We make toys and toy parts on our own moulding, small-parts and assembly lines. For next season we need a dancing light-up toy robot that walks, spins and plays music by itself.

1. Volume is 100,000 a year, assembled by hand at benches with ordinary screwdrivers. Choice of processes and suppliers is open.
2. It stands no taller than 200 mm in any setting, is no wider than 160 mm over the arms, and weighs no more than 350 g with cells.
3. On a smooth table or floor it walks forward at 25 mm/s or more. Meanwhile its body spins without limit at 20 to 40 turns a minute, and its arms swing.
4. It has three settings on one control: off, lights with music, and lights with music and dancing. It holds at least a minute of music, and the lights show from the front.
5. It runs on 4.5 V from standard cells that any shop sells, and draws 2 W on average while dancing.
6. Parents change the cells. The compartment opens only with a tool, no small part comes loose when it opens, and a cell put in backwards must not connect.
7. It is for children from three years, indoors. Limbs and control must stand the ASTM F963 pull of 67 N, and limbs its twist of 0.45 N m. The control also takes a push of 30 N.
8. Children will hold the arms, shoes or body while it runs, and turn them by force. The drive must survive this and work again at once.
9. Slots around moving limbs must not let in a fingertip; take 6 mm as the limit.
10. The character is a rounded space capsule flown by a bear who can be seen inside. One side shows machinery, and the two arms differ.

---

The hard need is the third one: a body that spins without end on legs that walk. Whatever drives the legs must cross a joint that never stops turning. Children will also grab either side of that joint.

**What crosses the waist**

One way is a motor in the body and another in the pelvis. That needs a slip ring, and two motors of 1 W would take the whole 2 W as shaft power alone. The other way is one motor, with motion rather than current crossing the waist. I take that. Cells, switch, boards, speaker and motor all ride in the body, and no wire leaves it.

The motor is a common 130-size can for 3 to 6 V, 1 mN m at 9,000 rpm. An 8:24 crown stage and spur stages of 10:30, 10:32 and 10:36 give 3 × 3 × 3.2 × 3.6 = 104:1, so a crosswise crankshaft turns at 87 rpm. Its left end carries a crank for one arm. Its right end carries a crank with 16 teeth, which walk round a fixed 48-tooth crown on the pelvis and turn the body at 29 rpm. A spindle under the gearbox turns with the body. It carries a 30-tooth crown that drives a 10-tooth pinion on the leg crankshaft, again at 87 rpm.

For torque, I allow 0.5 N at each shoe: 0.5 × 43 mm = 22 mN m at the hip. The crank pin comes within 16.5 mm of the hip's height, so it pushes with 1.3 N, and on its 3.5 mm throw that takes about 5 mN m a leg. For both legs, with rubbing in moulded bearings and a wide margin, I budget 25 mN m at the leg crankshaft, or 75 at the waist and 25 back at the arm crankshaft. Each arm gets 8 mN m. At the crank pin's shortest lever, 7.5 mm, that is 1.1 N, and on a 3.5 mm throw about 4 mN m. The sum is 33 mN m. The motor gives 1 × 311 × 0.42 = 130 mN m at the waist, or 43 at the crankshaft. That is enough, without much to spare.

The waist bearing has two journals, 13 and 10 mm across, spread over 19 mm of height. With 0.15 mm of play the body can tilt 0.15/19, which is 0.3 mm at the 38 mm radius of the seam. The seam is 0.7 mm, so the body stays clear of the bowl.

**Walking without lifting a foot**

A walker that lifts its feet must bring its weight over one of them, 21 mm to the side. With the weight perhaps 95 mm up, that is a lean of 12 degrees under a spinning body. I keep both shoes down and let them shuffle. Each leg hangs from a hip pin and is swung about 10 degrees each way by a 4.5 mm crank pin in a slot. A stay 16 mm behind it completes a parallelogram, so the shoe stays level. A rubber-tyred roller under the toe has a ratchet and pawl: it rolls forward and grips backward. A free roller under the heel carries the rest.

The ankle sweeps 43 × (sin 10.3° + sin 9.9°) = 15 mm, twice a turn, so at most 30 mm a turn. Ten ratchet teeth on a 10 mm tyre allow up to 3.1 mm of roll-back per step. That leaves about 24 mm a turn, or 35 mm/s.

The cells sit 39 mm behind the waist axis and go round with the body. At about 35 g in 260 g they shift the weight by about 5 mm, well inside rollers 17 mm ahead and 18 mm behind.

**What gives way when a child holds it**

A gear train of 104:1 hardly runs backwards. A twist of 0.45 N m on the body would put 0.15 N m on the last wheel, 17 N at its 9 mm radius. On teeth 2.5 mm wide that is about 45 MPa, as much as damp nylon bears. So there are three kinds of slipping joint.

- The last wheel is loose on the shaft and drives through six dogs. Its spring is compressed 4.1 mm at about 1.5 N/mm, so 6 N. I estimate slip at 57 mN m when greased, which is 6.3 N on the teeth.
- The leg crown is a separate acetal ring with two noses in shallow flutes on the spindle. It springs 0.25 mm a side and clicks round at an estimated 86 mN m, 111 at most. That is about 11.5 N on its teeth.
- Each arm sits on two springy prongs in a hexagon and clicks on in steps of 60 degrees at about 30 mN m. The crank pin then sees 30/7.5 = 4 N. Three clicks put an arm straight overhead, and it must dance on at once. With its middle 9.5 mm from the shoulder, the gloved fist would overlap the head there by about half a millimetre; on a forearm leaning in by 2.5 degrees, the claw's inner finger would by about 0.8 mm. They would rub or stop. At 11 mm and 0.2 degrees both hands sit 1.5 mm further out, and pass.

**Shells, cells and control**

The body splits through the waist axis into two 1.5 mm ABS shells. The rear one carries the works: two pegs place the gearbox and four screws hold it. The front has the cockpit with the bear, and a sunk machinery panel under a smoked cover. Three AAA cells lie in a well in the back. AA cells would run longer, but on the same floor the outer ones would reach 51 mm from the axis, past the 50.5 mm skin, and they weigh about twice as much.

The door has a tongue at its top and one M2 screw. The screw's 1.45 mm waist runs in a 1.6 mm hole, and its 2 mm thread can't slip back through. Shoulders 0.5 mm proud beside each plus contact let a cell's pip through but hold off a flat end.

The control looks like a winding key. It slides up the seam in two steps of 3.5 mm and carries the knob of a two-pole switch. Its 36 mm runner stays between rails at both ends in every setting, so a fingertip doesn't cock it.

Five blue lamps light the bear's goggle, the chest hub and the belly. A voice chip holds 96 s of music for a 27 mm speaker. Leads are 28 AWG with keyed plugs. Those to the rear shell hang in a 90 mm loop, so the front can lie open like a book while they are plugged in.

**Making 100,000**

At this number every rigid plastic piece is injection moulded, with about 1 degree of draft on walls and 0.6 on ribs. Skins are ABS; what must pass light is polycarbonate. Meshing wheels alternate between PA6 and acetal, so no mesh runs like on like. Crankshafts are hexagon steel wire: the flats clock the cranks, and blind bores set the end play. Hip pins are cold headed and contacts stamped.

Assembly starts in the left gearbox half with pins, wheels, motor and clutch. The half is closed, and the hip frame, spindle, leg crown and leg shaft follow. Then come legs, bowl, stays, shoes and arms. The finished drive goes into the rear shell, and the front closes over it with four screws. The same screws open it for repair.

**Check against the brief**

- Volume and bench assembly: met. Screws close it; light presses, a hot-set insert, bent tabs, cement and solder do the rest.
- Height: met, 176 mm at off and 180 mm with the key at dance, against 200. Width: met, about 146 mm against 160.
- Mass: my budget is 260 g, and the pieces may come nearer 300 g. Under 350 g either way; to be weighed.
- Spin: to be tested. The gearing gives 29 turns a minute at rated motor speed, but the pulsed motor runs slower. Arms swing 19 degrees each way.
- Walking: to be tested. 35 mm/s is an estimate at rated motor speed, and depends on grip.
- Settings, music and lights: met. The key has three positions, the music lasts 96 s against 60, and goggle, hub and belly shine forward.
- Supply: 4.5 V met; 2 W rests on the controller's setting, still to be made. With the motor always on I expect 0.5 A on average, which is 2.25 W on fresh cells, an eighth too much. So the controller pulses the motor, and its pulses are set on samples to a mean of 0.44 A from the cells: 0.44 × 4.5 = 1.98 W. Spin and walk then slow, and must be measured at that setting against 20 turns a minute and 25 mm/s.
- Cell compartment: met on all three points. The door needs a screwdriver, its screw's 2 mm thread stays behind a 1.6 mm hole, and a reversed cell stops 0.5 mm short of its plus contact.
- Pull, push and twist: to be tested. At the shoulder, 67 N straight out is only about 2 MPa on the collar, but down at the claw's tip it also bends the joint with 67 × 18 mm = 1.2 N m. The stress from that, there and in the finger's neck, must be worked out before tooling.
- Forcing by hand: to be tested, and it depends on grease. Dry, the dog clutch could hold to about 100 mN m. If the leg crown's noses sprang the ring 0.35 mm a side, its teeth could see 25 N dry, where I expect yield from 22 N. At 0.25 mm it is 18 N dry, and 86 mN m greased against the 75 budgeted, wide margin included. Both are to be measured on moulded rings.
- Fingertips: open. As drawn, the largest gap passes about 5.5 mm against 6, in the shoe's cuff beside the leg's web at the end of its swing. Joint play and moulding tolerance must be added; if they use up the 0.5 mm, the leg's pocket must narrow there.
- Character: met, with the bear behind a clear dome, machinery on the right, and a glove and a claw.

Some weak spots remain to be settled. Damp nylon may halve the arms' click, to 15 mN m against the 8 an arm takes. The last gear stage has little overlap once its bearings' play is taken up; its contact ratio must be worked out at that play. The leg pinion's journal, the waist's upper one and the shoulder levers on their pegs run nylon on nylon, and need grease and a wear test. The pawls' journals must stay dry, or the pawls won't drop. Straight overhead, the hands pass the head by only about 0.8 mm. A raised arm's weight should take up the shoulder's play away from the head, which is to be tried on samples.

design.py (build123d, millimetres) builds the pieces and their assembly, and ends with product, the parts list, where each made piece names the folder of its shop programs. Its other words: bodies: what moves as one, the first standing still; joins: how the copies of a body hold; joints: a tree, each at 0 in the pose drawn; stops: copies that meet at the end of a range; loops: pins that close a linkage; couples: gears, screws, belts and cables; followers: pushed along until they touch; rolls: how it runs on the floor; springs: their two ends; cables: drawn only; order: each copy with the way it comes from, and how far; show: about six seconds of the product at work; along: threaded on before the wire is fixed; yearly: how many are made in a year; spec: the ratings, loads, sizes and flows of such a product; drives: what moves each axis; tools: tool points with their payload. Part 1 of 4:

FILE: design.py
"""T-1 dancing robot: a capsule body that spins on a walking pelvis, swings its arms, and flashes to music."""

import math
from functools import cache

from build123d import *


# Mouldings and screws
WALL, RIB, DRAFT, RIB_DRAFT, LEAD_IN = 1.5, 0.9, 1, 0.6, 0.3
RUN, PLAY, CLOSE, TIGHT, PIN_TIGHT, HEX_TIGHT = 0.2, 0.15, 0.1, 0.04, 0.02, 0.08
SCREW, PILOT, CLEAR_HOLE, BOSS, HEAD_WELL, WELL_TUBE = 2.3, 1.9, 2.5, 4.8, 5, 7.6
FRONT, REAR, FAR = -1, 1, 60

# Body: a side arc between two spheres, round the waist axis. A level is a depth under this skin.
BODY_R, BODY_WIDEST_Z, BODY_SIDE_R, HEAD_Z, BELLY_Z = 50.5, 94, 250, 119.5, 79.4
BOWL_TOP_Z, RIM_Z = 46.6, 47.3
WAIST_TURN = -7
LIP_OUT, LIP_IN, LIP_HIGH = 1.8, 3, 1.5
BODY_SCREWS = [(-42, 121.5), (11, 161), (-40, 63), (40, 63)]  # the upper two flank the key, the right two also hold the smoked cover
BODY_SCREW_FLOOR, SPACER_D, SPACER_L = 1.6, 4.6, 9  # the rear shell's spacers reach over the seam, so that the front's bosses are short
LEFT_BOSSES = [(180, 2.2), (200, 1.3)]  # (angle of the rib to the wall, level to which the boss is cored)

# Shoulders
SHOULDER_Z, SHOULDER_X, SHOULDER_PAD_D, SHOULDER_INNER_X = 91, 50.7, 20, 46.7
STUB_D, COLLAR_D, COLLAR_T, COLLAR_END_X = 10, 14, 1.6, 44.9
CLICK_FLATS, CLICK_MOUTH_D, CLICK_L, PRONG_D, PRONG_GAP, RIDGE_D, RIDGE_AT = 6, 7, 2.8, 5.8, 2, 1.6, 2.55  # the click joint in each arm
PRONG_ROOT_X = 38.5  # the slot between the prongs runs on into the lever's hub

# Visor: ovals as (half width, top, bottom)
VISOR_WIDEST_Z, VISOR_BACK_Y, VISOR_CORNERS = 121.5, -14, (2.5, 3.8)
FRAME_OUT, FRAME_IN = (42.2, 158, 94.4), (39.3, 154.2, 99.4)
COCKPIT_MOUTH, COCKPIT_BACK, COCKPIT_MOUTH_Y, COCKPIT_Y = (38.2, 153.6, 100.6), (36.6, 150.6, 101.4), -54, -22
FRAME_PROUD, FRAME_SEAT, DOME_SEAT, DOME_FLANGE, THICK_LEVEL = 0.4, 1.2, 2.45, 0.8, 3.6
RIVETS = [(0, 156), (16.2, 153.2), (27.8, 147.4), (37.7, 135.8), (40.9, 123.5), (38.3, 110.8), (31, 103.8), (16.7, 98.7), (0, 96.8)]
RIVET_R, RIVET_HIGH, FRAME_BEVEL_Y, FRAME_BEVEL = 1.1, 0.6, -24.6, 32
FRAME_PEGS, FRAME_PEG_D, FRAME_PEG_LEVEL = [(-12, 97.2), (12, 97.2), (-6, 156.4), (6, 156.4)], 1.6, 4.4
DOME_R, DOME_CENTRE, DOME_WALL = 45, (0, -10, 117.3), 1.3
TARGET, TARGET_RINGS, TARGET_ARCS, TARGET_LINE, TARGET_HIGH = (-10.2, 121.3), (3.1, 4.7), (6.5, 8.3), 0.6, 0.25
TARGET_MARKS = [(-1.4, 125, 4, 115), (-3.6, 123.6, 1.8, 60), (-2.9, 123.7, 1.6, 115), (-13.2, 115.6, 3.6, 150), (-17, 119.4, 1.6, 70), (-17.3, 120.1, 1.4, 160), (-19.4, 117.9, 3.6, 112)]
TARGET_SECTOR, TARGET_TICKS = (35, 165), range(25, 360, 45)
RIM_DIMPLES, RIM_DIMPLE_D, RIM_DIMPLE_LEVEL = [(-28.6, 106.2), (28.6, 106.2)], 1.6, 3.3

# Smoked cover and the sunk machinery panel under it
COVER_WALL, COVER_BED, COVER_EDGE_X, COVER_BOTTOM_Z, VISOR_RIM = 1.5, 1.7, 0.5, 49, 1.4
CHEST, CHEST_LEVEL, RELIEF_LEVEL = [(2.8, 57, 1), (32, 57, 2), (36.2, 60.5, 2), (36.2, 68.3, 2), (41, 75, 3), (41, 108), (2.8, 108)], 5.5, 4.5
CHEST_DIAL, CHEST_DIAL_D, DIAL_SEAT, DIAL_SEAT_D, CHEST_RIVET, CHEST_RIVET_D = (8.6, 85.6), 6.4, (8, 85.4), 9, (40.3, 87), 1.6
CHEST_BLOCKS, CHEST_RIBS = [(16.2, 62.8, 6.2, 3, -56), (16.2, 69.4, 3.2, 4, 0)], [(33.9, 63.6, 6.4, 0.7, 90), (35.2, 65.2, 6.4, 0.7, 90)]  # (x, z, length, width, angle)
HUB_BEZEL, HUB_BEZEL_D = (36, 42, 73, 84.5), 15.2
CHEST_PLATES = [[(4.3, 58.4), (18, 58.4), (18, 62.5), (7.5, 73), (4.3, 73)], [(11, 72.5), (18.6, 65), (18.6, 70.5), (15, 72.5)],
                [(22.5, 90.6), (29.5, 87), (33.5, 90), (33.5, 96), (28, 93.6), (22.5, 91.8)]]
CHEST_FINS, CHEST_FIN_X, CHEST_FIN_PITCH, CHEST_FIN_W, CHEST_FIN_Z = 5, 19.6, 1.9, 1, (58.6, 73)
CHEST_GROOVES = [(6, 15.5, 60.5), (6, 13.5, 63.3), (6, 10.8, 66.1)]
HUB, HUB_D, HUB_LENS_D, ORNAMENT_TOP, ORNAMENT_PLATE = (32.5, 79), 12.4, 6.6, 1.9, 3.7
ORNAMENT_WING = [(17.5, 91), (27.5, 85.5), (31.5, 79), (31, 67.5, 1), (24, 69.5), (17.5, 74.3)]
ORNAMENT_SPOKES = [[(32.6, 83.5), (35, 83), (39.1, 88.5), (39.1, 97.5), (37, 97.5), (37, 89.3)], [(30.4, 64), (32.6, 64), (33.6, 75), (31.4, 75)]]
ORNAMENT_KNOBS, KNOB_D, ORNAMENT_TABS_Z, ORNAMENT_PEG_D = [(37.9, 98.4), (30.6, 64)], 4.8, (75.9, 80.7, 85.5, 90.3), 2
HUB_TEETH, HUB_RING, HUB_RING_D = range(-70, 31, 20), (30.4, 78.4), 15
WING_RIBS, WING_SLOT = [(22.6, 87.4, 10.4, 1, -28.8), (21, 72.5, 7.6, 1, -36.4), (27.3, 69.3, 7.4, 1, -16)], (21.6, 75, 4.2, 1.4, -30)
WING_STUD_X, WING_STUDS_Z, WING_STUD_D = 20.6, (78.7, 82.4, 86.1), 1.2
ORNAMENT_BACKS = [(110, -23.6), (68, -27.4)]  # (up to z, y)
# Panels in the bed over the visor, as (x, z, length, width, angle, y of the back wall)
HEAD_PANELS, HEAD_PANEL_DEEP = [(4.6, 162.6, 6, 1.1, 0, -10), (4.6, 160.6, 6, 1.1, 0, -10), (21.3, 157.6, 4, 3, -28, -17), (28.6, 154.3, 7, 3, -38, -14), (38.9, 143.9, 5, 3, -57, -11)], 0.7
GLOW_HOLES_X, GLOW_Z, GLOW_D = (7.5, 18.5, 28), 53, 2.4

# Pilot: ovals as (x, z, half width, half height, depth, edge radius)
PILOT_Y, PILOT_WALL, MASK_T, FACE_RELIEF, EYE_RIM = -22.2, 1.3, 1.1, 1, 1
PILOT_HEAD, PILOT_NECK = (0, 125, 23.4, 18.2, 19.5, 12), (0, 108.8, 14.5, 5.4, 16, 2)
PILOT_EAR, PILOT_PAW = (16, 139.6, 7.5, 7, 9, 3.2), (17.6, 109, 6.6, 4.2, 15, 3.2)
EARPHONE, PILOT_THROAT = (21.4, 126.5, 4.2, 8.4, 11.5, 2.6), (12.4, 111.4, 5, 3, 11, 1.5)
PILOT_EYE = [(1.6, 128.4, 1.3), (19.6, 129.2, 1.3), (18.6, 121.2, 5), (10.8, 116.8, 6), (3, 120.8, 5)]
PILOT_BROW, PILOT_NOSE, PILOT_EAR_CUP = (6.4, 133.6, 2, 1.2), (0, 119.3, 1.8, 1.1), (16, 141.2, 3.8, 2.6)
PILOT_MOUTH, PILOT_TEETH = (-11, 14.5, 112.8, 116.2), 5
GOGGLE = [(-0.6, 135.4), (-14, 135.4, 6), (-20.4, 128.5, 6), (-19, 119.5, 6), (-11, 116.6, 4), (-0.6, 122)]
MUZZLE = [(2, 111.6), (2, 124), (-12.5, 118.5), (-13, 114.5, 2), (-7, 111.6, 4)]
EYE_LAMP, EYE_LAMP_Y, CHEST_LAMP_Y, LAMP_BORE = (-11.5, 124.5), -31, -22.5, 5.25
PILOT_SCREWS, PILOT_POST_Y, LABEL_T, LABEL_HOLE_D, PLUG_HOLE_D = [(3, 134), (3, 119)], -30, 0.2, 6.5, 8.4  # the eye lamp's plug is 7.3 across its corners

# Key: u runs along the head's seam, w out from the head's centre
KEY_LEAN, KEY_U, KEY_W, KEY_STEP = 42, -1, 60.1, 3.5
KEY_HOLE_U, KEY_HOLE_D, KEY_LOBE_R, KEY_NECK, KEY_SADDLE_R, KEY_WAIST_R = 8.9, 6.6, 6.3, 11.2, 8, 7
KEY_T, KEY_WEB, KEY_BEAD, KEY_MARK_W = 4.2, 2.2, 1.9, -5.6
RUNNER_W, RUNNER_T, RUNNER_L, RUNNER_WIDE, KEY_OVERRUN = 37, 3, 36, 6, 0.3  # both ends of the runner lie between rails in every setting
RUNNER_U, RAIL_END = -KEY_STEP - KEY_U, RUNNER_L / 2 + KEY_STEP + 0.2
SWITCH_L, SWITCH_WIDE, SWITCH_HIGH, SWITCH_KNOB, SWITCH_PIN_L, SWITCH_ROW = 19, 7, 6, 3, 3, 1.5  # slide switch, two poles, three positions
SWITCH_U, SWITCH_TOP = KEY_U + KEY_STEP, RUNNER_W - 0.2

# Arms: s runs out from the shoulder pad, z from the shoulder axis
ARM_WALL, ARM_GAP = 1.4, 0.3
GLOVE_FLANGE_D, GLOVE_FLANGE_S, ELBOW_S, ELBOW_BEND, ELBOW_R = 22.4, (0.7, 3.4), 3, 8.8, 8.3
GLOVE_SLEEVE = [(8.3, -8.8), (8.2, -10.6, 1.2), (5.9, -10.8), (5.9, -14), (8.9, -16.5, 5), (9.2, -26.4, 20), (9.6, -35)]
GLOVE_FIST, GLOVE_THUMB, THUMB_BLEND = (11, -35.2, 12.3, 8.2, 11, 7.2), (4.8, -33.8, 3.6, 6.2, 14, 2.6), (5, -28.6, 3.2, 6.4, 8, 2.2)
GLOVE_SCREWS = [(8.6, -3.6), (11.6, -26)]
CLAW_BARREL = [(7.4, 0.45), (7.5, 3.5), (8.3, 3.6, 0.4), (8.3, 7.4, 0.4), (7.3, 7.5), (7.2, 9.6)]
CLAW_HUB_S, CLAW_HUB_R, CLAW_HUB_Y, CLAW_HUB_BACK_R, CLAW_BUTTON_D, CLAW_LEAN = 9.8, 7.6, 8.5, 3.5, 8, 0.2  # more lean would bring the raised claw against the head
CLAW_SOCKET_S, CLAW_TUBE_R, CLAW_RIBS_Z, CLAW_RIB_R, CLAW_CUFF = 3.5, 7, (-10.3, -13.5, -16.7), 8.1, [(8.6, -19), (10.2, -35.5)]
FINGER = [(10.6, -0.3, 0.6), (11.6, -2, 0.8), (8.4, -11, 0.6), (5.4, -11, 0.6), (5.3, -3, 0.8), (6, -2)]
FINGER_T, FINGER_FLUTE = 4, [(7, -3.2), (9.4, -3.2), (7.7, -8.6), (6.9, -8.6)]
FINGER_NECK, FINGER_HEEL = (4.3, 8.1), (1.5, 5.1)  # the heel lies between the cuff's end wall and its screw boss
MOCK_SCREW_Z, MOCK_SCREW_D, MOCK_SCREW_SEAT, MOCK_SCREW_HIGH, MOCK_RING_R = -26.6, 7.8, 8, 2.2, (2.6, 3)
MOCK_LUGS_SPAN, MOCK_LUG_W, MOCK_LUG_HIGH, ARM_PILOT_L = 6.6, 1.4, 1.2, 7

# Shoes, the right one; the plan is taken at the seam
SHOE_PLAN = [(22.5, -37), (13.5, -34.6), (8.4, -26.5), (7, -14), (6.4, 1.5), (6.6, 15), (10.6, 24.5), (19, 28), (29, 25.5), (38.5, 16.5), (45, 3.5), (47.5, -10), (45, -22), (38.5, -30.5), (31, -35.2)]
SHOE_CROWN, SHOE_SEAM_Z, SHOE_HIGH, SHOE_FULL, SOLE_Z = (19.5, -1), 5, 20, 2.2, 0.5
CUFF_BASE, CUFF_TOP, CUFF_SLOPE = (22.4, 3.6, 12.9, 17.8, 16), (20.8, 3.8, 10.6, 16.2, 29.1), 23  # x, y, half width, half length, z
CUFF_OPENING_L, BAYONET = 11.3, 2.5  # the ankle pins pass notches this far behind their places
BADGE_SUNK, BADGE_PROUD, CROSS_AT, CROSS_L, CROSS_W, CROSS_ANGLE = 0.55, 0.6, (23.8, -20.2), 15.6, 3.4, 38
LIGHTNING = [(25, -13.4), (29.1, -12.8), (27.2, -15.8), (31, -15.6), (23.3, -25.4), (24.8, -19.2), (20.9, -20)]
BADGE_PEGS, BADGE_PEG_D, BADGE_PEG_Z = {-1: CROSS_AT, 1: (24.4, -17.8)}, 1.8, 18
SHOE_SCREWS, SHOE_SCREW_Z = [(18, -27), (35, 7)], 5.6

# Legs: each is a parallelogram of leg and stay
LEG_X, LEG_WIDE, LEG_DEEP, LEG_FLANGE, LEG_WEB = 21, 9, 6, 1.3, 1.4
LEG_Y, STAY_Y, LINK_T, STAY_DEEP, STAY_WEB = -4, 12, 3.6, 5.4, 2
HIP_Z, ANKLE_Z, LEG_CRANK_Z, LEG_TOP_Z, THROW, LEG_PIN_D, ARM_PIN_D = 63, 20, 43, 51, 3.5, 4.5, 3
LUG_Y, LUG_R, GUARD_Y, GUARD_EDGES = 8.8, 27.2, 11, [(-4.5, 28.1), (1.1, 25.7)]  # about the hip; the front guard's edges are (x, radius)
LEG_SLOT_L, STAY_SLOT_END, SLOT_PLAY = 17.6, 19.8, 0.45  # in the bowl
HIP_PIN_D, HIP_PIN_L, PIN_D, ANKLE_PIN_L, PIN_NOTCH = 2.5, 8.2, 2, 14, 2.4
ROLLER_Y, HEEL_Y, ROLLER_Z, TYRE_D, TYRE_BORE, TYRE_WIDE, RATCHET_R, RATCHET_ROOT, RATCHET_TEETH = -17, 18, 5, 10, 7, 4.6, 4, 3.1, 10
ROLLER_HALF, RATCHET_WIDE, TYRE_STRETCH, PAWL_Y, PAWL_Z = LEG_WIDE / 2, 3, 0.1, ROLLER_Y + 6.5, 10
PAWL_STOP_Y, PAWL_STOP_Z, PAWL_LIFT = ROLLER_Y + 1, 13.1, 13.5  # a rib keeps the pawl from falling over when the toy is upturned
SHOE_PINS = [(ROLLER_Y, ROLLER_Z), (PAWL_Y, PAWL_Z), (LEG_Y, ANKLE_Z), (STAY_Y, ANKLE_Z), (HEEL_Y, ROLLER_Z)]
HIP_PIN_PROFILE = [(0, 1.1), (1.9, 1.1), (2.2, 0.8), (2.2, 0), (HIP_PIN_D / 2, 0), (HIP_PIN_D / 2, 0.4 - HIP_PIN_L), (HIP_PIN_D / 2 - 0.25, -HIP_PIN_L), (0, -HIP_PIN_L)]

# Gearbox, with stages as (pinion, wheel)
MODULE, PRESSURE, SHIFT, BACKLASH = 0.5, math.radians(20), 0.35, 0.1
SPUR_TIP, FACE_TIP = 0.95, 0.85  # a pinion's addendum, in modules, against a spur wheel and against a crown
CROWN_STAGE, SECOND_STAGE, THIRD_STAGE, LAST_STAGE = (8, 24), (10, 30), (10, 32), (10, 36)
WAIST_STAGE, WAIST_MODULE, LEG_STAGE, LEG_MODULE = (16, 48), 0.8, (10, 30), 0.6
ARM_CRANK_Z, THIRD_ANGLE, SECOND_ANGLE, CROWN_ANGLE, MOTOR_RISE = 80, 32, 75, 180, 13.3
CASE_X, CASE_IN_X, GEAR_PIN_L, HUB_JOURNAL_D, HUB_END_X = 12.5, 11, 22, 6, 10.6
CASE = [(-7.5, 68.8, 2), (7.5, 68.8, 2), (12, 75.4), (19, 77, 3), (26.5, 86, 3), (26.5, 91, 3), (23, 97), (23, 125, 3), (15, 136.2, 2), (-9.5, 136.2, 2), (-9.5, 98), (-15, 91, 3), (-15, 85.5, 3), (-11.6, 74.5, 3)]
CASE_SCREWS, EARS_Z, EAR_X, EAR_Y, EAR_T = [(-11.6, 88.2), (23, 88.5), (17.6, 126.5)], (99, 117), 17, 22, 3
DOWELS_Z, DOWEL_D, DOWEL_TIP_Y = (82, 114), 3.3, 20.5  # two pegs of the rear shell place the gearbox
# Along x: (hub end, wheel from, wheel to, pinion end)
CROWN_X, SECOND_X, THIRD_X, LAST_X = (-6.5, -4.7, -2.8, 2.2), (-4.5, -0.8, 1.4, 5.2), (-2.5, 2.4, 4.5, 8.6), (3.5, 5.8, 8.3)
GATE_ROOM = 0.3  # more end play at the hubs of the second and third gear, where the gate leaves its stub
CLUTCH_DOGS, CLUTCH_D, DOG_HIGH, CLUTCH_SPRING = 6, 10, 0.6, dict(wire=0.6, outer=4.4, active_coils=14, free_length=18.2)
MOTOR_D, MOTOR_FLATS, MOTOR_L, MOTOR_SHAFT_L = 20, 15, 25, 9.5  # the standard 130-size can

# Waist bearing, hip frame and cranks
SPINDLE_D, SPINDLE_FLATS, SPINDLE_TOP_Z, SPINDLE_SEAT_Z, NUT_Z, NUT_FLATS, NUT_HIGH, NECK_D = 10, 6, 65, 59, 66.2, 5, 2.75, 13
PLATE_Z, PLATE_R, THRUST_Z, BOWL_SCREW_Y, BOWL_SCREW_Z = (66.5, 68), 21.6, 61.5, 16, 56
HIP_WALL_X, HIP_CHEEKS_X, HIP_FORK_Z, HIP_FORK_END, HIP_RIB = (12.3, 13.9), [(17.1, 18.9), (23.1, 24.9)], 59.3, 5.5, 1.2
ARM_SHAFT, LEG_SHAFT = (2.5, 36), (3, 30)  # hexagon wire, as (across flats, length)
LEG_JOURNAL_D, LEG_CRANK_D, LEG_CRANK_X, LEG_PINION_X = 8, 12, (14.2, 16.2), (8, 11)
ARM_CRANK_D, ARM_PINION_X, FORK_X, FORK_HALF = 10.4, (18.3, 21.5), (21.8, 24.3), 5.6
LEVER_D, LEVER_POST_D, LEVER_PEG_D, LEVER_PEG_END_X = 8.4, 6.2, 4.4, 29

# The legs' clutch: a crown ring on the spindle's fluted disc
FLUTES, FLUTED_D, FLUTE_DEEP, FLUTE_SLOPE, SPINDLE_DISC_T, SPINDLE_RECESS_D = 22, 16.8, 0.4, 20, 1.7, 13.8
LEG_CROWN_T, LEG_CROWN_BORE, GUIDE_W, NOSE_ANGLE, NOSE_GAP, NOSE_TIGHT = 2.2, 17.7, 3, 40, 16.3, 0.05

CELL_D, CELL_L, CELL_PITCH, CELL_Y = 10.3, 44.3, 10.9, 39.2  # IEC LR03 (AAA)
WELL_HALF, WELL_Z, WELL_FLOOR_Y, CONTACT_T, CONTACT_HIGH, CONTACT_BAR, CONTACT_TONGUE = 16.6, (70, 120), 34, 0.4, 9, 2.3, 4.2
CELL_WAYS = {-1: 1, 0: -1, 1: 1}  # which way along z each cell's plus points
PIP_GAP, PIP_GUARD_W, PIP_GUARD_PROUD, CELL_MARK, CELL_MARK_DEEP = 4.4, 2.2, 0.5, (7, 32), 0.3
TAB_W, TAB_L, TAB_BEND_R, TAB_EYE_L, TAB_EYE_D = 3, 4.6, 0.3, 3, 1
CELL_SPRING = dict(wire=0.4, outer=4.2, active_coils=4.5, free_length=9)  # bears within the minus flat of an IEC LR03, 4.3 across at least
DOOR, DOOR_TONGUE, DOOR_SCREW_Z, DOOR_SEAT_Y = [(-18.2, 60, 4), (18.2, 60, 4), (18.2, 124.6, 3), (-18.2, 124.6, 3)], 12, 64.8, 41.2
DOOR_RIBS_Z, INSERT_D, INSERT_L = (82, 108), 3, 4
CAPTIVE_L, CAPTIVE_THREAD, CAPTIVE_NECK_D, CAPTIVE_HOLE_D, DOOR_FLOOR_Y = 8, 3, 1.45, 1.6, (44.4, 45.6)  # the door's M2 screw
SPEAKER_D, SPEAKER_Z, SPEAKER_Y, SPEAKER_RIM, SPEAKER_DEEP = 27, 142, 28, 2, 5
CLAMP_X, CLAMP_T, CLAMP_Y = 19, 1.6, SPEAKER_Y - SPEAKER_DEEP + 0.4  # the clamp is bent 0.4 over the magnet
WIRE_CLIPS = {FRONT: (31, -14.5, 68), REAR: (24.5, 27.5, 100)}
LOOM_X, LOOM_Y, LOOM_Z, LOOM_LOW_Z = 30, 5, 142, 101  # the service loop hangs between a fork in each shell
BOARD_L, BOARD_W, BOARD_T, BOARD_Y, BOARD_Z, BOARD_HOLES = 54, 28, 1.2, -15, 119, [(-12, -9), (12, -9)]
SOCKET_X, SOCKET_ROWS, SOCKET_PITCH, SOCKET_HOLE_D, SOCKET_HIGH, PLUG_HIGH = 22, (9.6, 3.2, -3.2, -9.6), 2, 0.75, 6, 8  # JST PH
# As (x on the board, row, pins); the board's x is the body's -x. The rear shell's leads all come to one edge.
SOCKETS = {"switch": (-SOCKET_X, 0, 3), "cells": (-SOCKET_X, 1, 2), "motor": (-SOCKET_X, 2, 2), "speaker": (-SOCKET_X, 3, 2), "eye": (SOCKET_X, 1, 2), "chest": (SOCKET_X, 2, 2), "strip": (SOCKET_X, 3, 2)}
STRIP_Z, STRIP_T, STRIP_R, STRIP_ANGLES, STRIP_RIBS_X = 51, 1, (29, 35.4), (3, 70), (4.5, 23)


def step(point, distance, angle):
    return point[0] + distance * math.cos(math.radians(angle)), point[1] + distance * math.sin(math.radians(angle))


THIRD_AT = step((0, ARM_CRANK_Z), MODULE * sum(LAST_STAGE) / 2, THIRD_ANGLE)
SECOND_AT = step(THIRD_AT, MODULE * sum(THIRD_STAGE) / 2, SECOND_ANGLE)
CROWN_AT = step(SECOND_AT, MODULE * sum(SECOND_STAGE) / 2, CROWN_ANGLE)
MOTOR_Y, MOTOR_Z = CROWN_AT[0], CROWN_AT[1] + MOTOR_RISE
BODY = Rot(0, 0, WAIST_TURN)
HEAD_SEAM = Pos(0, 0, HEAD_Z) * Rot(0, -KEY_LEAN, 0)


# ---------------------------------------------------------------- shapes that many pieces use

def spot(axis, u, v, h):
    """The point at h along an axis; u and v are the other two coordinates, in the order x, y, z."""
    return Vector(*{"x": (h, u, v), "y": (u, h, v), "z": (u, v, h)}[axis])


def outline(points, place):
    """A closed wire through (u, v) corners; a third number rounds that corner."""
    corners, runs = [place(p[0], p[1]) for p in points], []
    for k, here in enumerate(corners):
        radius = points[k][2] if len(points[k]) > 2 else 0
        back, on = (corners[k - 1] - here).normalized(), (corners[(k + 1) % len(corners)] - here).normalized()
        half = math.radians(back.get_angle(on)) / 2
        reach = radius / math.tan(half)
        runs.append([here + back * reach, here + (back + on).normalized() * radius * (1 / math.sin(half) - 1), here + on * reach] if radius else [here])
    edges = []
    for run, following in zip(runs, runs[1:] + runs[:1]):
        edges += [Edge.make_three_point_arc(*run)] if len(run) == 3 else []
        edges.append(Edge.make_line(run[-1], following[0]))
    return Wire(edges)


def curve(points, place):
    """A closed smooth wire through (u, v) points, in three stretches."""
    ring, third = [place(*p) for p in points], len(points) // 3
    whole = Edge.make_spline(ring, periodic=True, parameters=list(range(len(ring) + 1)))
    ways = [Vector(whole.geom_adaptor().DN(k, 1)) for k in range(0, len(ring) + 1, third)]
    return Wire([Edge.make_spline((ring + ring)[k * third:(k + 1) * third + 1], ways[k:k + 2], parameters=list(range(third + 1)), scale=False) for k in range(3)])


def grown(points, by):
    """The same corners, moved outward."""
    way = math.copysign(1, sum(a[0] * b[1] - a[1] * b[0] for a, b in zip(points, points[1:] + points[:1])))
    out = []
    for a, p, b in zip(points[-1:] + points[:-1], points, points[1:] + points[:1]):
        come, go = Vector(p[0] - a[0], p[1] - a[1]).normalized(), Vector(b[0] - p[0], b[1] - p[1]).normalized()
        shift = Vector(come.Y + go.Y, -come.X - go.X) * (way * by / (1 + come.dot(go)))
        out.append((p[0] + shift.X, p[1] + shift.Y, *(max(r + by * way * math.copysign(1, come.cross(go).Z), 0.1) for r in p[2:])))
    return out


def rect(u0, u1, v0, v1, radius=0):
    return [(u, v, radius) if radius else (u, v) for u, v in ((u0, v0), (u1, v0), (u1, v1), (u0, v1))]


def bar(u, v, length, width, angle):
    """The corners of a slanted rectangle about its middle."""
    return [step(step((u, v), a * length / 2, angle), b * width / 2, angle + 90) for a, b in ((-1, -1), (1, -1), (1, 1), (-1, 1))]


def hexagon(u, v, flats, angle=0):
    return [step((u, v), flats / math.sqrt(3), angle + 60 * k) for k in range(6)]


def oval(u, v, wide, high, full=2, count=12):
    """Points on an oval about (u, v); a fullness of 2 gives an ellipse, more a squarer shape."""
    out = []
    for k in range(count):
        c, s = step((0, 0), 1, 360 * k / count - 90)
        size = (abs(c) ** full + abs(s) ** full) ** (-1 / full)
        out.append((u + wide * size * c, v + high * size * s))
    return out


def prism(axis, points, start, end, draft=0, wire=outline):
    """An extrusion along an axis, true to size at its start and narrowing by the draft."""
    base = wire(points, lambda u, v: spot(axis, u, v, start))
    if not draft:
        return Solid.extrude(Face(base), spot(axis, 0, 0, end - start))
    tip = wire(grown(points, -abs(end - start) * math.tan(math.radians(draft))), lambda u, v: spot(axis, u, v, end))
    return Solid.make_loft([base, tip], ruled=True)


def peg(axis, at, d, start, end, draft=0):
    """A round pin or hole along an axis, d across at its start and narrowing by the draft."""
    plane = Plane(spot(axis, *at, start), x_dir=spot(axis, 0, 1, 0), z_dir=spot(axis, 0, 0, end - start))
    long = abs(end - start)
    return Solid.make_cone(d / 2, d / 2 - long * math.tan(math.radians(draft)), long, plane) if draft else Solid.make_cylinder(d / 2, long, plane)


def pilot_hole(axis, at, start, end):
    """For a thread-forming screw."""
    return peg(axis, at, PILOT, start, end, 0.8)


def pointed(axis, at, d, start, end, draft=0):
    """A peg with a lead-in on its end."""
    back = math.copysign(LEAD_IN, end - start)
    r = d / 2 - abs(end - back - start) * math.tan(math.radians(draft))
    return turned(axis, at, solid_profile([(d / 2, start), (r, end - back), (r - LEAD_IN, end)]))


def mouth(axis, at, d, start, way):
    """The lead-in of a hole that runs along way * axis."""
    return peg(axis, at, d + 2 * LEAD_IN, start, start + way * 2 * LEAD_IN, 45)


def turned(axis, at, profile, side=0):
    """A closed (radius, length) profile revolved about an axis; with a side, only the front or rear half."""
    face = Face(outline(profile, lambda r, h: spot(axis, at[0], at[1] + r, h) if axis == "x" else spot(axis, at[0] + r, at[1], h)))
    way = -side if axis == "x" else side
    return Solid.revolve(face, 180 if side else 360, Axis(spot(axis, *at, 0), spot(axis, 0, 0, way or 1)))


def solid_profile(points, inset=0):
    """An outer (radius, length) line closed on its axis; with an inset, the room inside that wall."""
    whole = points + [(-p[0], *p[1:]) for p in reversed(points)]
    line = grown(whole, -inset)[:len(points)] if inset else points
    return [(0, line[0][1]), *line, (0, line[-1][1])]


def mound(axis, points, crown, start, high, full, inset=0):
    """A smooth dome over a closed outline, rising toward the crown point."""
    base, high, wires = grown(points, -inset) if inset else points, high - inset * math.copysign(1, high), []
    for size in (1, 0.985, 0.94, 0.86, 0.75, 0.61, 0.45, 0.29, 0.14):
        rise = (1 - size ** full) ** (1 / full)
        size *= 1 - 0.035 * rise
        ring = [(crown[0] + (u - crown[0]) * size, crown[1] + (v - crown[1]) * size) for u, v in base]
        wires.append(curve(ring, lambda u, v: spot(axis, u, v, start + high * rise)))
    return Solid.make_loft(wires)


def arc_oval(wide, halves, more, place):
    """Tangent arcs about (0, 0). Each half is (height, how much less than that its corners' radius is)."""
    edges = []
    for way, (high, less) in zip((1, -1), halves):
        corner = high - less
        drop = ((wide - corner) ** 2 - less ** 2) / (2 * less)
        meet = math.degrees(math.atan2(drop, wide - corner))
        for centre, radius, a, b in (((wide - corner, 0), corner, 0, meet), ((0, -drop), high + drop, meet, 180 - meet), ((corner - wide, 0), corner, 180 - meet, 180)):
            edges.append(Edge.make_three_point_arc(*(place(way * u, way * v) for u, v in (step(centre, radius + more, t) for t in (a, (a + b) / 2, b)))))
    return Wire(edges)


@cache
def lump(row, start, side, inset=0, hand=1):
    """A pebble along y, from a row (x, z, half width, half height, depth, edge radius)."""
    x, z, wide, high, deep, edge = row
    long, short, rings = max(wide, high), min(wide, high), []
    for rise in (0, deep - inset):
        place = lambda u, v: Vector(hand * x + (u if wide > high else v), start + side * rise, z + (v if wide > high else u))
        rings.append(arc_oval(long, [(short, (long - short) / 5)] * 2, -inset - rise * math.tan(math.radians(1)), place))
    pebble = Solid.make_loft(rings, ruled=True)
    return pebble.fillet(edge - inset, pebble.faces().sort_by(Axis.Y)[-(side > 0)].edges())


def common(a, *others):
    for other in others:
        a = Part() + (a & other)
    return a


def body_line(level, place):
    """The body's side line at a level, from the bottom to the top."""
    centre, line = BODY_R - BODY_SIDE_R, []
    low, high = (math.degrees(math.atan2(z - BODY_WIDEST_Z, -centre)) for z in (BELLY_Z, HEAD_Z))
    belly, head = (BODY_SIDE_R - math.hypot(centre, z - BODY_WIDEST_Z) for z in (BELLY_Z, HEAD_Z))
    for at, radius, a, b in (((0, BELLY_Z), belly, -90, low), ((centre, BODY_WIDEST_Z), BODY_SIDE_R, low, high), ((0, HEAD_Z), head, high, 90)):
        line.append(Edge.make_three_point_arc(*(place(*step(at, radius - level, t)) for t in (a, (a + b) / 2, b))))
    return line


@cache
def skin(level, side=0):
    """All of the body that lies deeper than a level: whole, or its front or rear half."""
    line = body_line(level, lambda r, z: Vector(r, 0, z))
    face = Face(Wire([*line, Edge.make_line(line[-1] @ 1, line[0] @ 0)]))
    return Solid.revolve(face, 180 if side else 360, Axis((0, 0, 0), (0, 0, side or 1)))


def seam_prism(level, start, end, draft=0):
    """The body's outline at a level, extruded along y and narrowing by the draft."""
    rings = ((level, start), (level + abs(end - start) * math.tan(math.radians(draft)), end))
    wires = [Wire([edge for hand in (1, -1) for edge in body_line(depth, lambda r, z: Vector(hand * r, y, z))]) for depth, y in rings]
    return Solid.make_loft(wires, ruled=True) if draft else Solid.extrude(Face(wires[0]), (0, end - start, 0))


def layer(shape, top, bottom, side=FRONT):
    """What of a shape lies between two levels."""
    return common(shape, skin(top, side)) - skin(bottom, side)


def on_skin(x, z, level, side=FRONT):
    """The point at a level that lies before or behind (x, z)."""
    ray = Axis((x, side * FAR, z), (0, -side, 0))
    return max((p for face in skin(level, side).faces() for p, _ in face.find_intersection_points(ray)), key=lambda p: side * p.Y)


def visor_oval(sizes, more, place):
    wide, top, bottom = sizes
    return arc_oval(wide, list(zip((top - VISOR_WIDEST_Z, VISOR_WIDEST_Z - bottom), VISOR_CORNERS)), more, lambda u, v: place(u, VISOR_WIDEST_Z + v))


def visor(sizes, more=0, draft=0):
    """A visor oval, extruded forward from behind the cockpit."""
    rings = ((VISOR_BACK_Y, more), (-FAR, more - (FAR + VISOR_BACK_Y) * math.tan(math.radians(draft))))
    return Solid.make_loft([visor_oval(sizes, by, lambda u, v: Vector(u, y, v)) for y, by in rings], ruled=True)


def cockpit(more=0):
    rings = ((COCKPIT_BACK, COCKPIT_Y + more), (COCKPIT_MOUTH, COCKPIT_MOUTH_Y))
    return Solid.make_loft([visor_oval(sizes, more, lambda u, v: Vector(u, y, v)) for sizes, y in rings], ruled=True)


def above(z):
    return prism("z", rect(-FAR, FAR, -FAR, FAR), z, 200)


# ---------------------------------------------------------------- body

def shoulder_pads(side):
    profile = [(SHOULDER_PAD_D / 2, SHOULDER_INNER_X + 0.5), (SHOULDER_PAD_D / 2, SHOULDER_X - 0.25), (STUB_D / 2, SHOULDER_X)]
    return [turned("x", (0, SHOULDER_Z), solid_profile([(r, hand * x) for r, x in profile]), side) for hand in (1, -1)]


def wire_fork(x, y, z, wide, side):
    return prism("y", bar(x, z, wide + 4, RIB, 0), y, side * FAR, -RIB_DRAFT) - prism("y", bar(x, z, wide, 5, 0), y, y + side * 4, DRAFT)


def shell_fittings(side):
    """What both shells carry inside: shoulder walls, ribs for the switch, rails for the key, and forked ribs for wires"""
    half, end_rib, ribs = SHOULDER_PAD_D / 2 + 1, SWITCH_L / 2 + 0.65, []
    for hand in (1, -1):
        ribs.append(prism("y", rect(hand * SHOULDER_INNER_X, hand * FAR, SHOULDER_Z - half, SHOULDER_Z + half), 0, side * FAR, -DRAFT))
        for u, low in ((hand * end_rib, SWITCH_HIGH), (hand * 4, SWITCH_HIGH + 2)):
            ribs.append(HEAD_SEAM * prism("y", rect(SWITCH_U + u - 0.55, SWITCH_U + u + 0.55, SWITCH_TOP - low, FAR), 0, side * FAR, -RIB_DRAFT))
        for w, end in ((RUNNER_W - 1, RAIL_END), (RUNNER_W + RUNNER_T - 0.05, FAR)):
            ribs.append(HEAD_SEAM * prism("y", rect(SWITCH_U + hand * end_rib, hand * end, w, w + 1.1), 0, side * FAR, -RIB_DRAFT))
    return ribs + [wire_fork(*WIRE_CLIPS[side], 1, side), wire_fork(LOOM_X, side * LOOM_Y, LOOM_Z, 3, side)]


def switch_notches():
    """Room in those ribs for the switch, its pins and the key's runner."""
    inner = SWITCH_U - SWITCH_L / 2 + 2, SWITCH_U + SWITCH_L / 2 - 2
    body = prism("x", rect(-SWITCH_WIDE / 2, SWITCH_WIDE / 2, SWITCH_TOP - SWITCH_HIGH, RUNNER_W), *inner)
    pins = prism("x", rect(-2.3, 2.3, SWITCH_TOP - SWITCH_HIGH - SWITCH_PIN_L, SWITCH_TOP), *inner)
    runner = prism("x", rect(-RUNNER_WIDE / 2 - PLAY, RUNNER_WIDE / 2 + PLAY, RUNNER_W - 0.1, RUNNER_W + RUNNER_T + PLAY), -RAIL_END - KEY_OVERRUN, RAIL_END + KEY_OVERRUN)
    return [HEAD_SEAM * shape for shape in (body, pins, runner)]


def key_slot(more=0):
    half, thick = KEY_NECK / 2 + KEY_STEP + KEY_OVERRUN + more, KEY_T / 2 + PLAY + more
    return HEAD_SEAM * prism("z", rect(SWITCH_U - half, SWITCH_U + half, -thick, thick), RUNNER_W + 1, FAR)


def shoulder_bores():
    return [peg("x", (0, SHOULDER_Z), STUB_D + 2 * RUN, hand * (SHOULDER_INNER_X - 1), hand * FAR) for hand in (1, -1)]


def cover_zone(more=0):
    """The right front, less the white rims round visor and shoulder."""
    zone = prism("y", rect(COVER_EDGE_X - more, FAR, COVER_BOTTOM_Z - more, 180), 1, -FAR, -0.55)
    return zone - visor(FRAME_OUT, VISOR_RIM + 0.2 - more, 0.55) - peg("x", (0, SHOULDER_Z), SHOULDER_PAD_D - 2 * more, 40, FAR + 5)


def chest_zone(more=0):
    return prism("y", grown(CHEST, more - 0.1), -14.5 + more / 10, -FAR, -0.55) - visor(FRAME_OUT, VISOR_RIM + 1.6 - more, 0.55)


def chest_relief():
    """Mock machinery on the floor of the sunk panel, in three heights."""
    deep = lambda points: prism("y", points, -10, -FAR)
    disc = lambda at, d: peg("y", at, d, -10, -FAR)
    fins = [deep(rect(x - CHEST_FIN_W / 2, x + CHEST_FIN_W / 2, *CHEST_FIN_Z)) - deep(grown(ORNAMENT_WING, 0.6)) for x in (CHEST_FIN_X + k * CHEST_FIN_PITCH for k in range(CHEST_FINS))]
    with BuildPart() as relief:
        add([*map(deep, CHEST_PLATES), *fins, *(deep(bar(*rib)) for rib in CHEST_RIBS), disc(CHEST_DIAL, CHEST_DIAL_D), disc(CHEST_RIVET, CHEST_RIVET_D)])
        add(deep(rect(*HUB_BEZEL)) - disc(HUB, HUB_BEZEL_D))
        add([prism("y", rect(x0, x1, z - 0.5, z + 0.5), 0, -FAR) for x0, x1, z in CHEST_GROOVES], mode=Mode.SUBTRACT)
        for angle in (90, 210, 330):
            add(prism("y", bar(*step(CHEST_DIAL, 1, angle), 2.4, 0.9, angle), 0, -FAR), mode=Mode.SUBTRACT)
        add(skin(RELIEF_LEVEL, FRONT), mode=Mode.INTERSECT)
        add([common(disc(DIAL_SEAT, DIAL_SEAT_D), skin(RELIEF_LEVEL + 0.6, FRONT)), *(common(deep(bar(*block)), skin(RELIEF_LEVEL - 0.6, FRONT)) for block in CHEST_BLOCKS)])
    return relief.part


def spacers(more=0):
    return [peg("y", at, SPACER_D + more, 0, -SPACER_L, 0.8) for at in BODY_SCREWS]


def front_room(ease=0):
    """The hollow of the front shell before ribs and bosses; ease moves it into the wall."""
    thick = prism("y", rect(-WALL + ease, FAR, 40, 180), 1, -FAR, -0.55) + visor(FRAME_OUT, WALL - ease, -0.55)
    with BuildPart() as room:
        add(common(skin(WALL - ease, FRONT), seam_prism(LIP_IN - 3 * ease, 0, -FAR, DRAFT)))
        add(thick - skin(THICK_LEVEL - ease, FRONT), mode=Mode.SUBTRACT)
        add(chest_zone(WALL - ease) - skin(CHEST_LEVEL + WALL - ease, FRONT), mode=Mode.SUBTRACT)
        add(cockpit(WALL - ease), mode=Mode.SUBTRACT)
    return room.part


def make_front_shell():
    """White half with the cockpit; its right side is sunk for the smoked cover and the machinery."""
    left, right = [p for p in BODY_SCREWS if p[0] < 0], [p for p in BODY_SCREWS if p[0] > 0]
    board = [(-x, BOARD_Z + z) for x, z in BOARD_HOLES]
    with BuildPart() as room:
        add(front_room())
        add(shell_fittings(FRONT), mode=Mode.SUBTRACT)
        add([peg("y", at, BOSS - 0.2, -SPACER_L, -FAR, -RIB_DRAFT) for at in left] + [peg("y", at, WELL_TUBE, -SPACER_L, -FAR, -DRAFT) for at in right], mode=Mode.SUBTRACT)
        for at, (outward, _) in zip(left, LEFT_BOSSES):
            add(prism("y", bar(*step(at, 4, outward), 8, RIB, outward), -SPACER_L, -FAR, -RIB_DRAFT), mode=Mode.SUBTRACT)
        add([peg("y", at, BOSS, BOARD_Y, COCKPIT_Y, -DRAFT) for at in board], mode=Mode.SUBTRACT)
        add(peg("y", HUB, WELL_TUBE, CHEST_LAMP_Y - 1, -FAR, -DRAFT), mode=Mode.SUBTRACT)
        add([prism("y", rect(x - 0.6, x + 0.6, STRIP_Z - 1.6, STRIP_Z + STRIP_T + 1.6), 2.4 - math.sqrt(STRIP_R[1] ** 2 - x * x), -FAR, -RIB_DRAFT) for x in STRIP_RIBS_X], mode=Mode.SUBTRACT)
        add(switch_notches() + spacers(2 * PLAY))
        add(prism("z", rect(-FAR, FAR, -FAR, 0), STRIP_Z, STRIP_Z + STRIP_T) & peg("z", (0, 0), 2 * STRIP_R[1], 0, FAR))
    lip = seam_prism(LIP_OUT, 0, LIP_HIGH) - seam_prism(LIP_IN - 0.1, -1, FAR)
    lip -= [peg("y", at, WELL_TUBE + 3.4, -1, FAR) for at in BODY_SCREWS]
    lip -= [prism("y", rect(-FAR, FAR, SHOULDER_Z - 12, SHOULDER_Z + 12), -1, FAR), key_slot(2), HEAD_SEAM * prism("y", bar(0, RUNNER_W + RUNNER_T + 0.5, 2 * FAR, 2, 0), -1, FAR)]
    with BuildPart() as shell:
        add(skin(0, FRONT))
        add(cover_zone() - skin(COVER_BED, FRONT), mode=Mode.SUBTRACT)
        add(shoulder_pads(FRONT))
        add(chest_zone() - skin(CHEST_LEVEL, FRONT) - chest_relief(), mode=Mode.SUBTRACT)
        add([prism("y", bar(*panel), y, -FAR) - skin(COVER_BED + HEAD_PANEL_DEEP, FRONT) for *panel, y in HEAD_PANELS], mode=Mode.SUBTRACT)
        add(visor(FRAME_OUT, PLAY) - skin(FRAME_SEAT, FRONT), mode=Mode.SUBTRACT)
        add(visor(FRAME_IN, DOME_FLANGE + PLAY) - skin(DOME_SEAT, FRONT), mode=Mode.SUBTRACT)
        add([cockpit(), *(peg("y", at, RIM_DIMPLE_D, COCKPIT_Y, -FAR) - skin(RIM_DIMPLE_LEVEL, FRONT) for at in RIM_DIMPLES)], mode=Mode.SUBTRACT)
        add(room.part, mode=Mode.SUBTRACT)
        add([lip, *(peg("y", at, SPACER_D + 0.4, COCKPIT_Y + 0.5, PILOT_POST_Y, DRAFT) for at in PILOT_SCREWS)])
        add(prism("y", rect(-FAR, FAR, RIM_Z, 200), LIP_HIGH + 1, -FAR, RIB_DRAFT), mode=Mode.INTERSECT)
        add([key_slot(), *shoulder_bores()], mode=Mode.SUBTRACT)
        add([common(pilot_hole("y", at, -SPACER_L, -30), skin(level, FRONT)) for at, (_, level) in zip(left, LEFT_BOSSES)], mode=Mode.SUBTRACT)
        add([pilot_hole("y", at, BOARD_Y, COCKPIT_Y + 1) for at in board], mode=Mode.SUBTRACT)
        add(peg("y", HUB, LAMP_BORE, CHEST_LAMP_Y - 1, -40, 0.8), mode=Mode.SUBTRACT)
        add([peg("y", at, BOSS + 0.1, -SPACER_L - WALL, -FAR, -0.8) for at in right], mode=Mode.SUBTRACT)
        holes = [(at, CLEAR_HOLE) for at in right + PILOT_SCREWS] + [(at, FRAME_PEG_D + 0.1) for at in FRAME_PEGS] + [(EYE_LAMP, PLUG_HOLE_D)]
        holes += [(at, ORNAMENT_PEG_D + 0.1) for at in ornament_pegs()] + [((x, GLOW_Z), GLOW_D) for x in GLOW_HOLES_X]
        add([peg("y", at, d, 1 if at in right else COCKPIT_Y + 3, -FAR) for at, d in holes], mode=Mode.SUBTRACT)
    return shell.part


def cell_well(more=0):
    return prism("y", grown(rect(-WELL_HALF, WELL_HALF, *WELL_Z, 0.4), more), WELL_FLOOR_Y - more, FAR, -0.6 if not more else -0.7)


def contact_tabs():
    """(x, z of the end wall, way into the well) for each contact's tab."""
    return [(k * CELL_PITCH, z, way) for z, way in zip(WELL_Z, (1, -1)) for k in (-1, 0, 1)]


def pip_guards():
    """Shoulders beside each plus contact: only a cell's pip reaches between them."""
    guards = []
    for k, way in CELL_WAYS.items():
        x, z = k * CELL_PITCH, WELL_Z[way > 0]
        for hand in (1, -1):
            section = rect(x + hand * PIP_GAP / 2, x + hand * (PIP_GAP / 2 + PIP_GUARD_W), z + way, z - way * (CONTACT_T + PIP_GUARD_PROUD))
            guards.append(prism("y", section, WELL_FLOOR_Y, WELL_FLOOR_Y + CONTACT_HIGH - CONTACT_BAR - 0.4, RIB_DRAFT))
    return guards


def cell_mark(k, way):
    """A cell's outline, sunk in the floor, with its plus and minus left standing."""
    (wide, long), x, z = CELL_MARK, k * CELL_PITCH, sum(WELL_Z) / 2
    sunk = lambda points: prism("y", points, WELL_FLOOR_Y - CELL_MARK_DEEP, WELL_FLOOR_Y + 1)
    signs = [bar(x, z + end * (long / 2 - 4), 4, 1, angle) for end, angle in ((way, 0), (way, 90), (-way, 0))]
    return sunk(bar(x, z, wide, long, 0)) + sunk(bar(x, z + way * long / 2, 3, 3, 0)) - [sunk(points) for points in signs]


def insert_hole(more=0):
    return peg("y", (0, DOOR_SCREW_Z), INSERT_D + 2 * more, DOOR_SEAT_Y - INSERT_L - 1 - more, DOOR_SEAT_Y + 1)

def rear_room(ease=0):
    ledge = prism("y", grown(DOOR, WALL - ease), 20, FAR, -DRAFT) - prism("y", rect(-DOOR_TONGUE / 2 - RUN, DOOR_TONGUE / 2 + RUN, WELL_Z[1] + 1, 140), 20, FAR)
    with BuildPart() as room:
        add(skin(WALL - ease, REAR))
        add(ledge - skin(2 * WALL + 0.1 - ease, REAR), mode=Mode.SUBTRACT)
        add(cell_well(WALL - ease), mode=Mode.SUBTRACT)
        add(peg("y", (0, DOOR_SCREW_Z), WELL_TUBE + 2 - 2 * ease, DOOR_SEAT_Y - WALL + ease, FAR, -DRAFT), mode=Mode.SUBTRACT)
        add([peg("y", at, WELL_TUBE - 2 * ease, ease, FAR, -0.8) for at in BODY_SCREWS], mode=Mode.SUBTRACT)
    return room.part


def make_rear_shell():
    """White half with the cell well, speaker slots, and the posts and pegs for the gearbox"""
    posts = [(hand * EAR_X, z) for hand in (1, -1) for z in EARS_Z]
    speaker, clamp, door_screw = (0, SPEAKER_Z), (CLAMP_X, SPEAKER_Z), (0, DOOR_SCREW_Z)
    seat = peg("y", speaker, SPEAKER_D + 2.8, SPEAKER_Y - SPEAKER_RIM, FAR, -DRAFT) - peg("y", speaker, SPEAKER_D + 0.3, 0, SPEAKER_Y) - peg("y", speaker, SPEAKER_D - 2, SPEAKER_Y - 1, FAR, DRAFT)
    insert_boss = peg("y", door_screw, 2 * INSERT_D + 0.2, DOOR_SEAT_Y - INSERT_L - 2.4, DOOR_SEAT_Y, -DRAFT)
    with BuildPart() as room:
        add(rear_room())
        add(shell_fittings(REAR), mode=Mode.SUBTRACT)
        add([peg("y", at, BOSS, EAR_Y, FAR, -DRAFT) for at in posts] + [peg("y", clamp, BOSS, CLAMP_Y, FAR, -DRAFT)], mode=Mode.SUBTRACT)
        add([seat, insert_boss, *(pointed("y", (0, z), DOWEL_D + 0.15, WELL_FLOOR_Y - 1, DOWEL_TIP_Y, 0.8) for z in DOWELS_Z)], mode=Mode.SUBTRACT)
        add(switch_notches())
    with BuildPart() as shell:
        add([skin(0, REAR), *shoulder_pads(REAR)])
        add(room.part, mode=Mode.SUBTRACT)
        add(spacers())
        add(above(RIM_Z), mode=Mode.INTERSECT)
        add(prism("y", grown(DOOR, RUN), 20, FAR) - skin(WALL + 0.1, REAR), mode=Mode.SUBTRACT)
        add([cell_well() - pip_guards(), peg("y", door_screw, WELL_TUBE - 0.4, DOOR_SEAT_Y, FAR, -DRAFT), insert_hole()], mode=Mode.SUBTRACT)
        add([cell_mark(k, way) for k, way in CELL_WAYS.items()], mode=Mode.SUBTRACT)
        add([key_slot(), *shoulder_bores()], mode=Mode.SUBTRACT)
        add([peg("y", at, HEAD_WELL, BODY_SCREW_FLOOR, FAR, -0.8) for at in BODY_SCREWS] + [peg("y", at, CLEAR_HOLE, -SPACER_L, 3) for at in BODY_SCREWS], mode=Mode.SUBTRACT)
        add([pilot_hole("y", at, EAR_Y, WELL_FLOOR_Y - WALL) for at in posts] + [common(pilot_hole("y", clamp, CLAMP_Y, 45), skin(WALL - 0.2, REAR))], mode=Mode.SUBTRACT)
        add([prism("y", rect(x - TAB_W / 2 - 0.1, x + TAB_W / 2 + 0.1, z, z + way * (CONTACT_T + 0.2)), 30, WELL_FLOOR_Y + 1) for x, z, way in contact_tabs()], mode=Mode.SUBTRACT)
        for k in range(-2, 3):
            half = math.sqrt(10.5 ** 2 - (3.6 * k) ** 2)
            add(prism("y", rect(-half, half, SPEAKER_Z + 3.6 * k - 0.75, SPEAKER_Z + 3.6 * k + 0.75, 0.7), SPEAKER_Y + 1, FAR), mode=Mode.SUBTRACT)
    return shell.part


def make_smoked_cover():
    with BuildPart() as cover:
        add(layer(cover_zone(-PLAY), 0, COVER_WALL))
        for at in (p for p in BODY_SCREWS if p[0] > 0):
            add(common(peg("y", at, BOSS - 0.2, -SPACER_L - WALL, -FAR, -RIB_DRAFT), skin(COVER_WALL / 2, FRONT)))
            add(common(pilot_hole("y", at, -SPACER_L - WALL, -30), skin(COVER_WALL - 0.2, FRONT)), mode=Mode.SUBTRACT)
    return cover.part


def make_visor_frame():
    with BuildPart() as frame:
        add(layer(visor(FRAME_OUT) - visor(FRAME_IN), -FRAME_PROUD, FRAME_SEAT - 0.04))
        add(visor(FRAME_OUT, (FRAME_BEVEL_Y - VISOR_BACK_Y) * math.tan(math.radians(FRAME_BEVEL)), -FRAME_BEVEL), mode=Mode.INTERSECT)  # blunts the hidden edge
        add([Solid.make_sphere(RIVET_R, Plane(on_skin(x, z, RIVET_R - RIVET_HIGH - FRAME_PROUD), x_dir=(0, 1, 0))) - skin(0.6, FRONT) for x, z in RIVETS])
        add([common(peg("y", at, FRAME_PEG_D, on_skin(*at, FRAME_PEG_LEVEL).Y, -FAR), skin(0.5, FRONT)) for at in FRAME_PEGS])
    return frame.part


def bubble(inset=0):
    return Solid.make_sphere(DOME_R - inset, Plane(DOME_CENTRE, x_dir=(0, 1, 0)))


def make_dome():
    """Clear bubble with a flange under the frame, and a sight in relief before the goggle."""
    ring = lambda r: peg("y", TARGET, 2 * r + TARGET_LINE, -40, -FAR) - peg("y", TARGET, 2 * r - TARGET_LINE, -40, -FAR)
    sector = prism("y", [TARGET, *(step(TARGET, 30, angle) for angle in TARGET_SECTOR)], -40, -FAR)
    with BuildPart() as sight:
        add([ring(r) for r in TARGET_RINGS] + [common(ring(r), sector) for r in TARGET_ARCS])
        ticks = [(*step(TARGET, sum(radii) / 2, angle), radii[1] - radii[0] + more, angle) for radii, angles, more in ((TARGET_RINGS, TARGET_TICKS, 0), (TARGET_ARCS, TARGET_SECTOR, 0.4)) for angle in angles]
        for x, z, long, angle in [(*TARGET, 4, 25), (*TARGET, 4, 115), *TARGET_MARKS, *ticks]:
            add(prism("y", bar(x, z, long, TARGET_LINE, angle), -40, -FAR))
        add(bubble(-TARGET_HIGH), mode=Mode.INTERSECT)
    with BuildPart() as dome:
        add(common(visor(FRAME_IN, 0.1, DRAFT), bubble()))
        add(common(visor(FRAME_IN, DOME_FLANGE + 0.2, 0.8), skin(FRAME_SEAT + 0.04, FRONT)))
        add(sight.part)
        add(skin(DOME_SEAT - 0.04, FRONT), mode=Mode.SUBTRACT)
        add(common(visor(FRAME_IN, -DOME_WALL, DRAFT), bubble(DOME_WALL)), mode=Mode.SUBTRACT)
    return dome.part


def make_backdrop():
    """Self-adhesive film; its printed instruments are left off."""
    with BuildPart() as label:
        extrude(Face(visor_oval(COCKPIT_BACK, -0.6, lambda x, z: Vector(x, z - VISOR_WIDEST_Z))), LABEL_T, dir=(0, 0, 1))
        with Locations([(x, z - VISOR_WIDEST_Z) for x, z in PILOT_SCREWS]):
            Cylinder(LABEL_HOLE_D / 2, 1, mode=Mode.SUBTRACT)
        with Locations((EYE_LAMP[0], EYE_LAMP[1] - VISOR_WIDEST_Z)):
            Cylinder(PLUG_HOLE_D / 2 + RUN, 1, mode=Mode.SUBTRACT)
    return label.part


def pilot_lump(row, inset=0, hand=1):
    return lump(row, PILOT_Y + 0.4, FRONT, inset, hand)


def pilot_bust(inset=0, hand=1, stand_off=0):
    """Head and neck, with the ear and paw of one side."""
    head, *rest = [pilot_lump(PILOT_HEAD, inset - stand_off), pilot_lump(PILOT_NECK, inset - stand_off), pilot_lump(PILOT_EAR, inset, hand), pilot_lump(PILOT_PAW, inset, hand)]
    return head + rest + ([pilot_lump(PILOT_THROAT, inset - PILOT_WALL)] if inset and hand > 0 else [])


def make_pilot():
    """The bear: a hollow bust with its face in relief; the paint is left off."""
    face = lambda points, wire=outline: prism("y", points, PILOT_Y - 3, -FAR, wire=wire)
    head = pilot_lump(PILOT_HEAD)
    x0, x1, low, high = PILOT_MOUTH
    pitch = (x1 - x0) / PILOT_TEETH
    teeth = [p for k in range(PILOT_TEETH) for p in ((x1 - k * pitch, high), (x1 - (k + 0.5) * pitch, high - 1.9))]
    grin = [(x0 + 3.5, low), (x1 - 3.5, low), (x1 + 0.4, high - 1.6), *teeth, (x0, high), (x0 - 0.4, high - 1.6)]
    with BuildPart() as pilot:
        add(pilot_bust())
        add([common(shape, Pos(0, -FACE_RELIEF, 0) * head) for shape in (face(PILOT_EYE) - face(grown(PILOT_EYE, -EYE_RIM)), face(grin), face(oval(*PILOT_BROW), curve), face(oval(*PILOT_NOSE), curve))])
        add(face(oval(*PILOT_EAR_CUP), curve) - Pos(0, 0.4, 0) * pilot_lump(PILOT_EAR) - Pos(0, -0.05, 0) * head, mode=Mode.SUBTRACT)
        add(pilot_bust(PILOT_WALL), mode=Mode.SUBTRACT)
        add(prism("y", rect(-FAR, FAR, 90, 160), PILOT_Y, 0), mode=Mode.SUBTRACT)
        inside = pilot_lump(PILOT_HEAD, PILOT_WALL / 2)
        add([common(peg("y", at, BOSS - 0.2, PILOT_POST_Y, -FAR, -RIB_DRAFT), inside) for at in PILOT_SCREWS] + [common(peg("y", EYE_LAMP, WELL_TUBE, EYE_LAMP_Y - 1, -FAR, -DRAFT), inside)])
        add([common(pilot_hole("y", at, PILOT_POST_Y, -45), Pos(0, 0.5, 0) * pilot_lump(PILOT_HEAD, PILOT_WALL / 2)) for at in PILOT_SCREWS], mode=Mode.SUBTRACT)  # cored to the wall
        add(peg("y", EYE_LAMP, LAMP_BORE, EYE_LAMP_Y - 1, -FAR, 0.8), mode=Mode.SUBTRACT)
    return pilot.part


def make_pilot_mask():
    """The cyborg half: a shell that stands proud of the head, open at goggle and muzzle."""
    lumps = [pilot_lump(PILOT_HEAD, -0.1), pilot_lump(PILOT_NECK, -0.1), pilot_lump(PILOT_EAR, PILOT_WALL, -1), pilot_lump(PILOT_PAW, PILOT_WALL, -1)]
    with BuildPart() as mask:
        add([pilot_bust(0, -1, MASK_T + 0.1), pilot_lump(EARPHONE, 0, -1)])
        add(lumps[0] + lumps[1:], mode=Mode.SUBTRACT)
        add(prism("y", rect(-40, -0.1, 90, 160), PILOT_Y, -FAR, 0.6), mode=Mode.INTERSECT)
        add(prism("y", grown([(2, GOGGLE[0][1]), *GOGGLE[1:-1], step(GOGGLE[-1], 3, 27)], 0.1), PILOT_Y - 2, -FAR), mode=Mode.SUBTRACT)
        add(prism("y", MUZZLE, PILOT_Y - 2, -FAR), mode=Mode.SUBTRACT)
    return mask.part


def make_goggle():
    """Dark lens before the eye lamp."""
    with BuildPart() as goggle:
        add(common(prism("y", GOGGLE, PILOT_Y - 2, -FAR), pilot_lump(PILOT_HEAD, -MASK_T - 0.3)))
        add(pilot_lump(PILOT_HEAD, -0.08), mode=Mode.SUBTRACT)
    return goggle.part


def ornament_pegs():
    return [ORNAMENT_KNOBS[1], (21, 82)]


def ornament_backs():
    """Flats that blunt the ornament's hidden edges, where the panel falls away."""
    return [prism("y", rect(0, FAR, 50, top), y, 0) for top, y in ORNAMENT_BACKS]
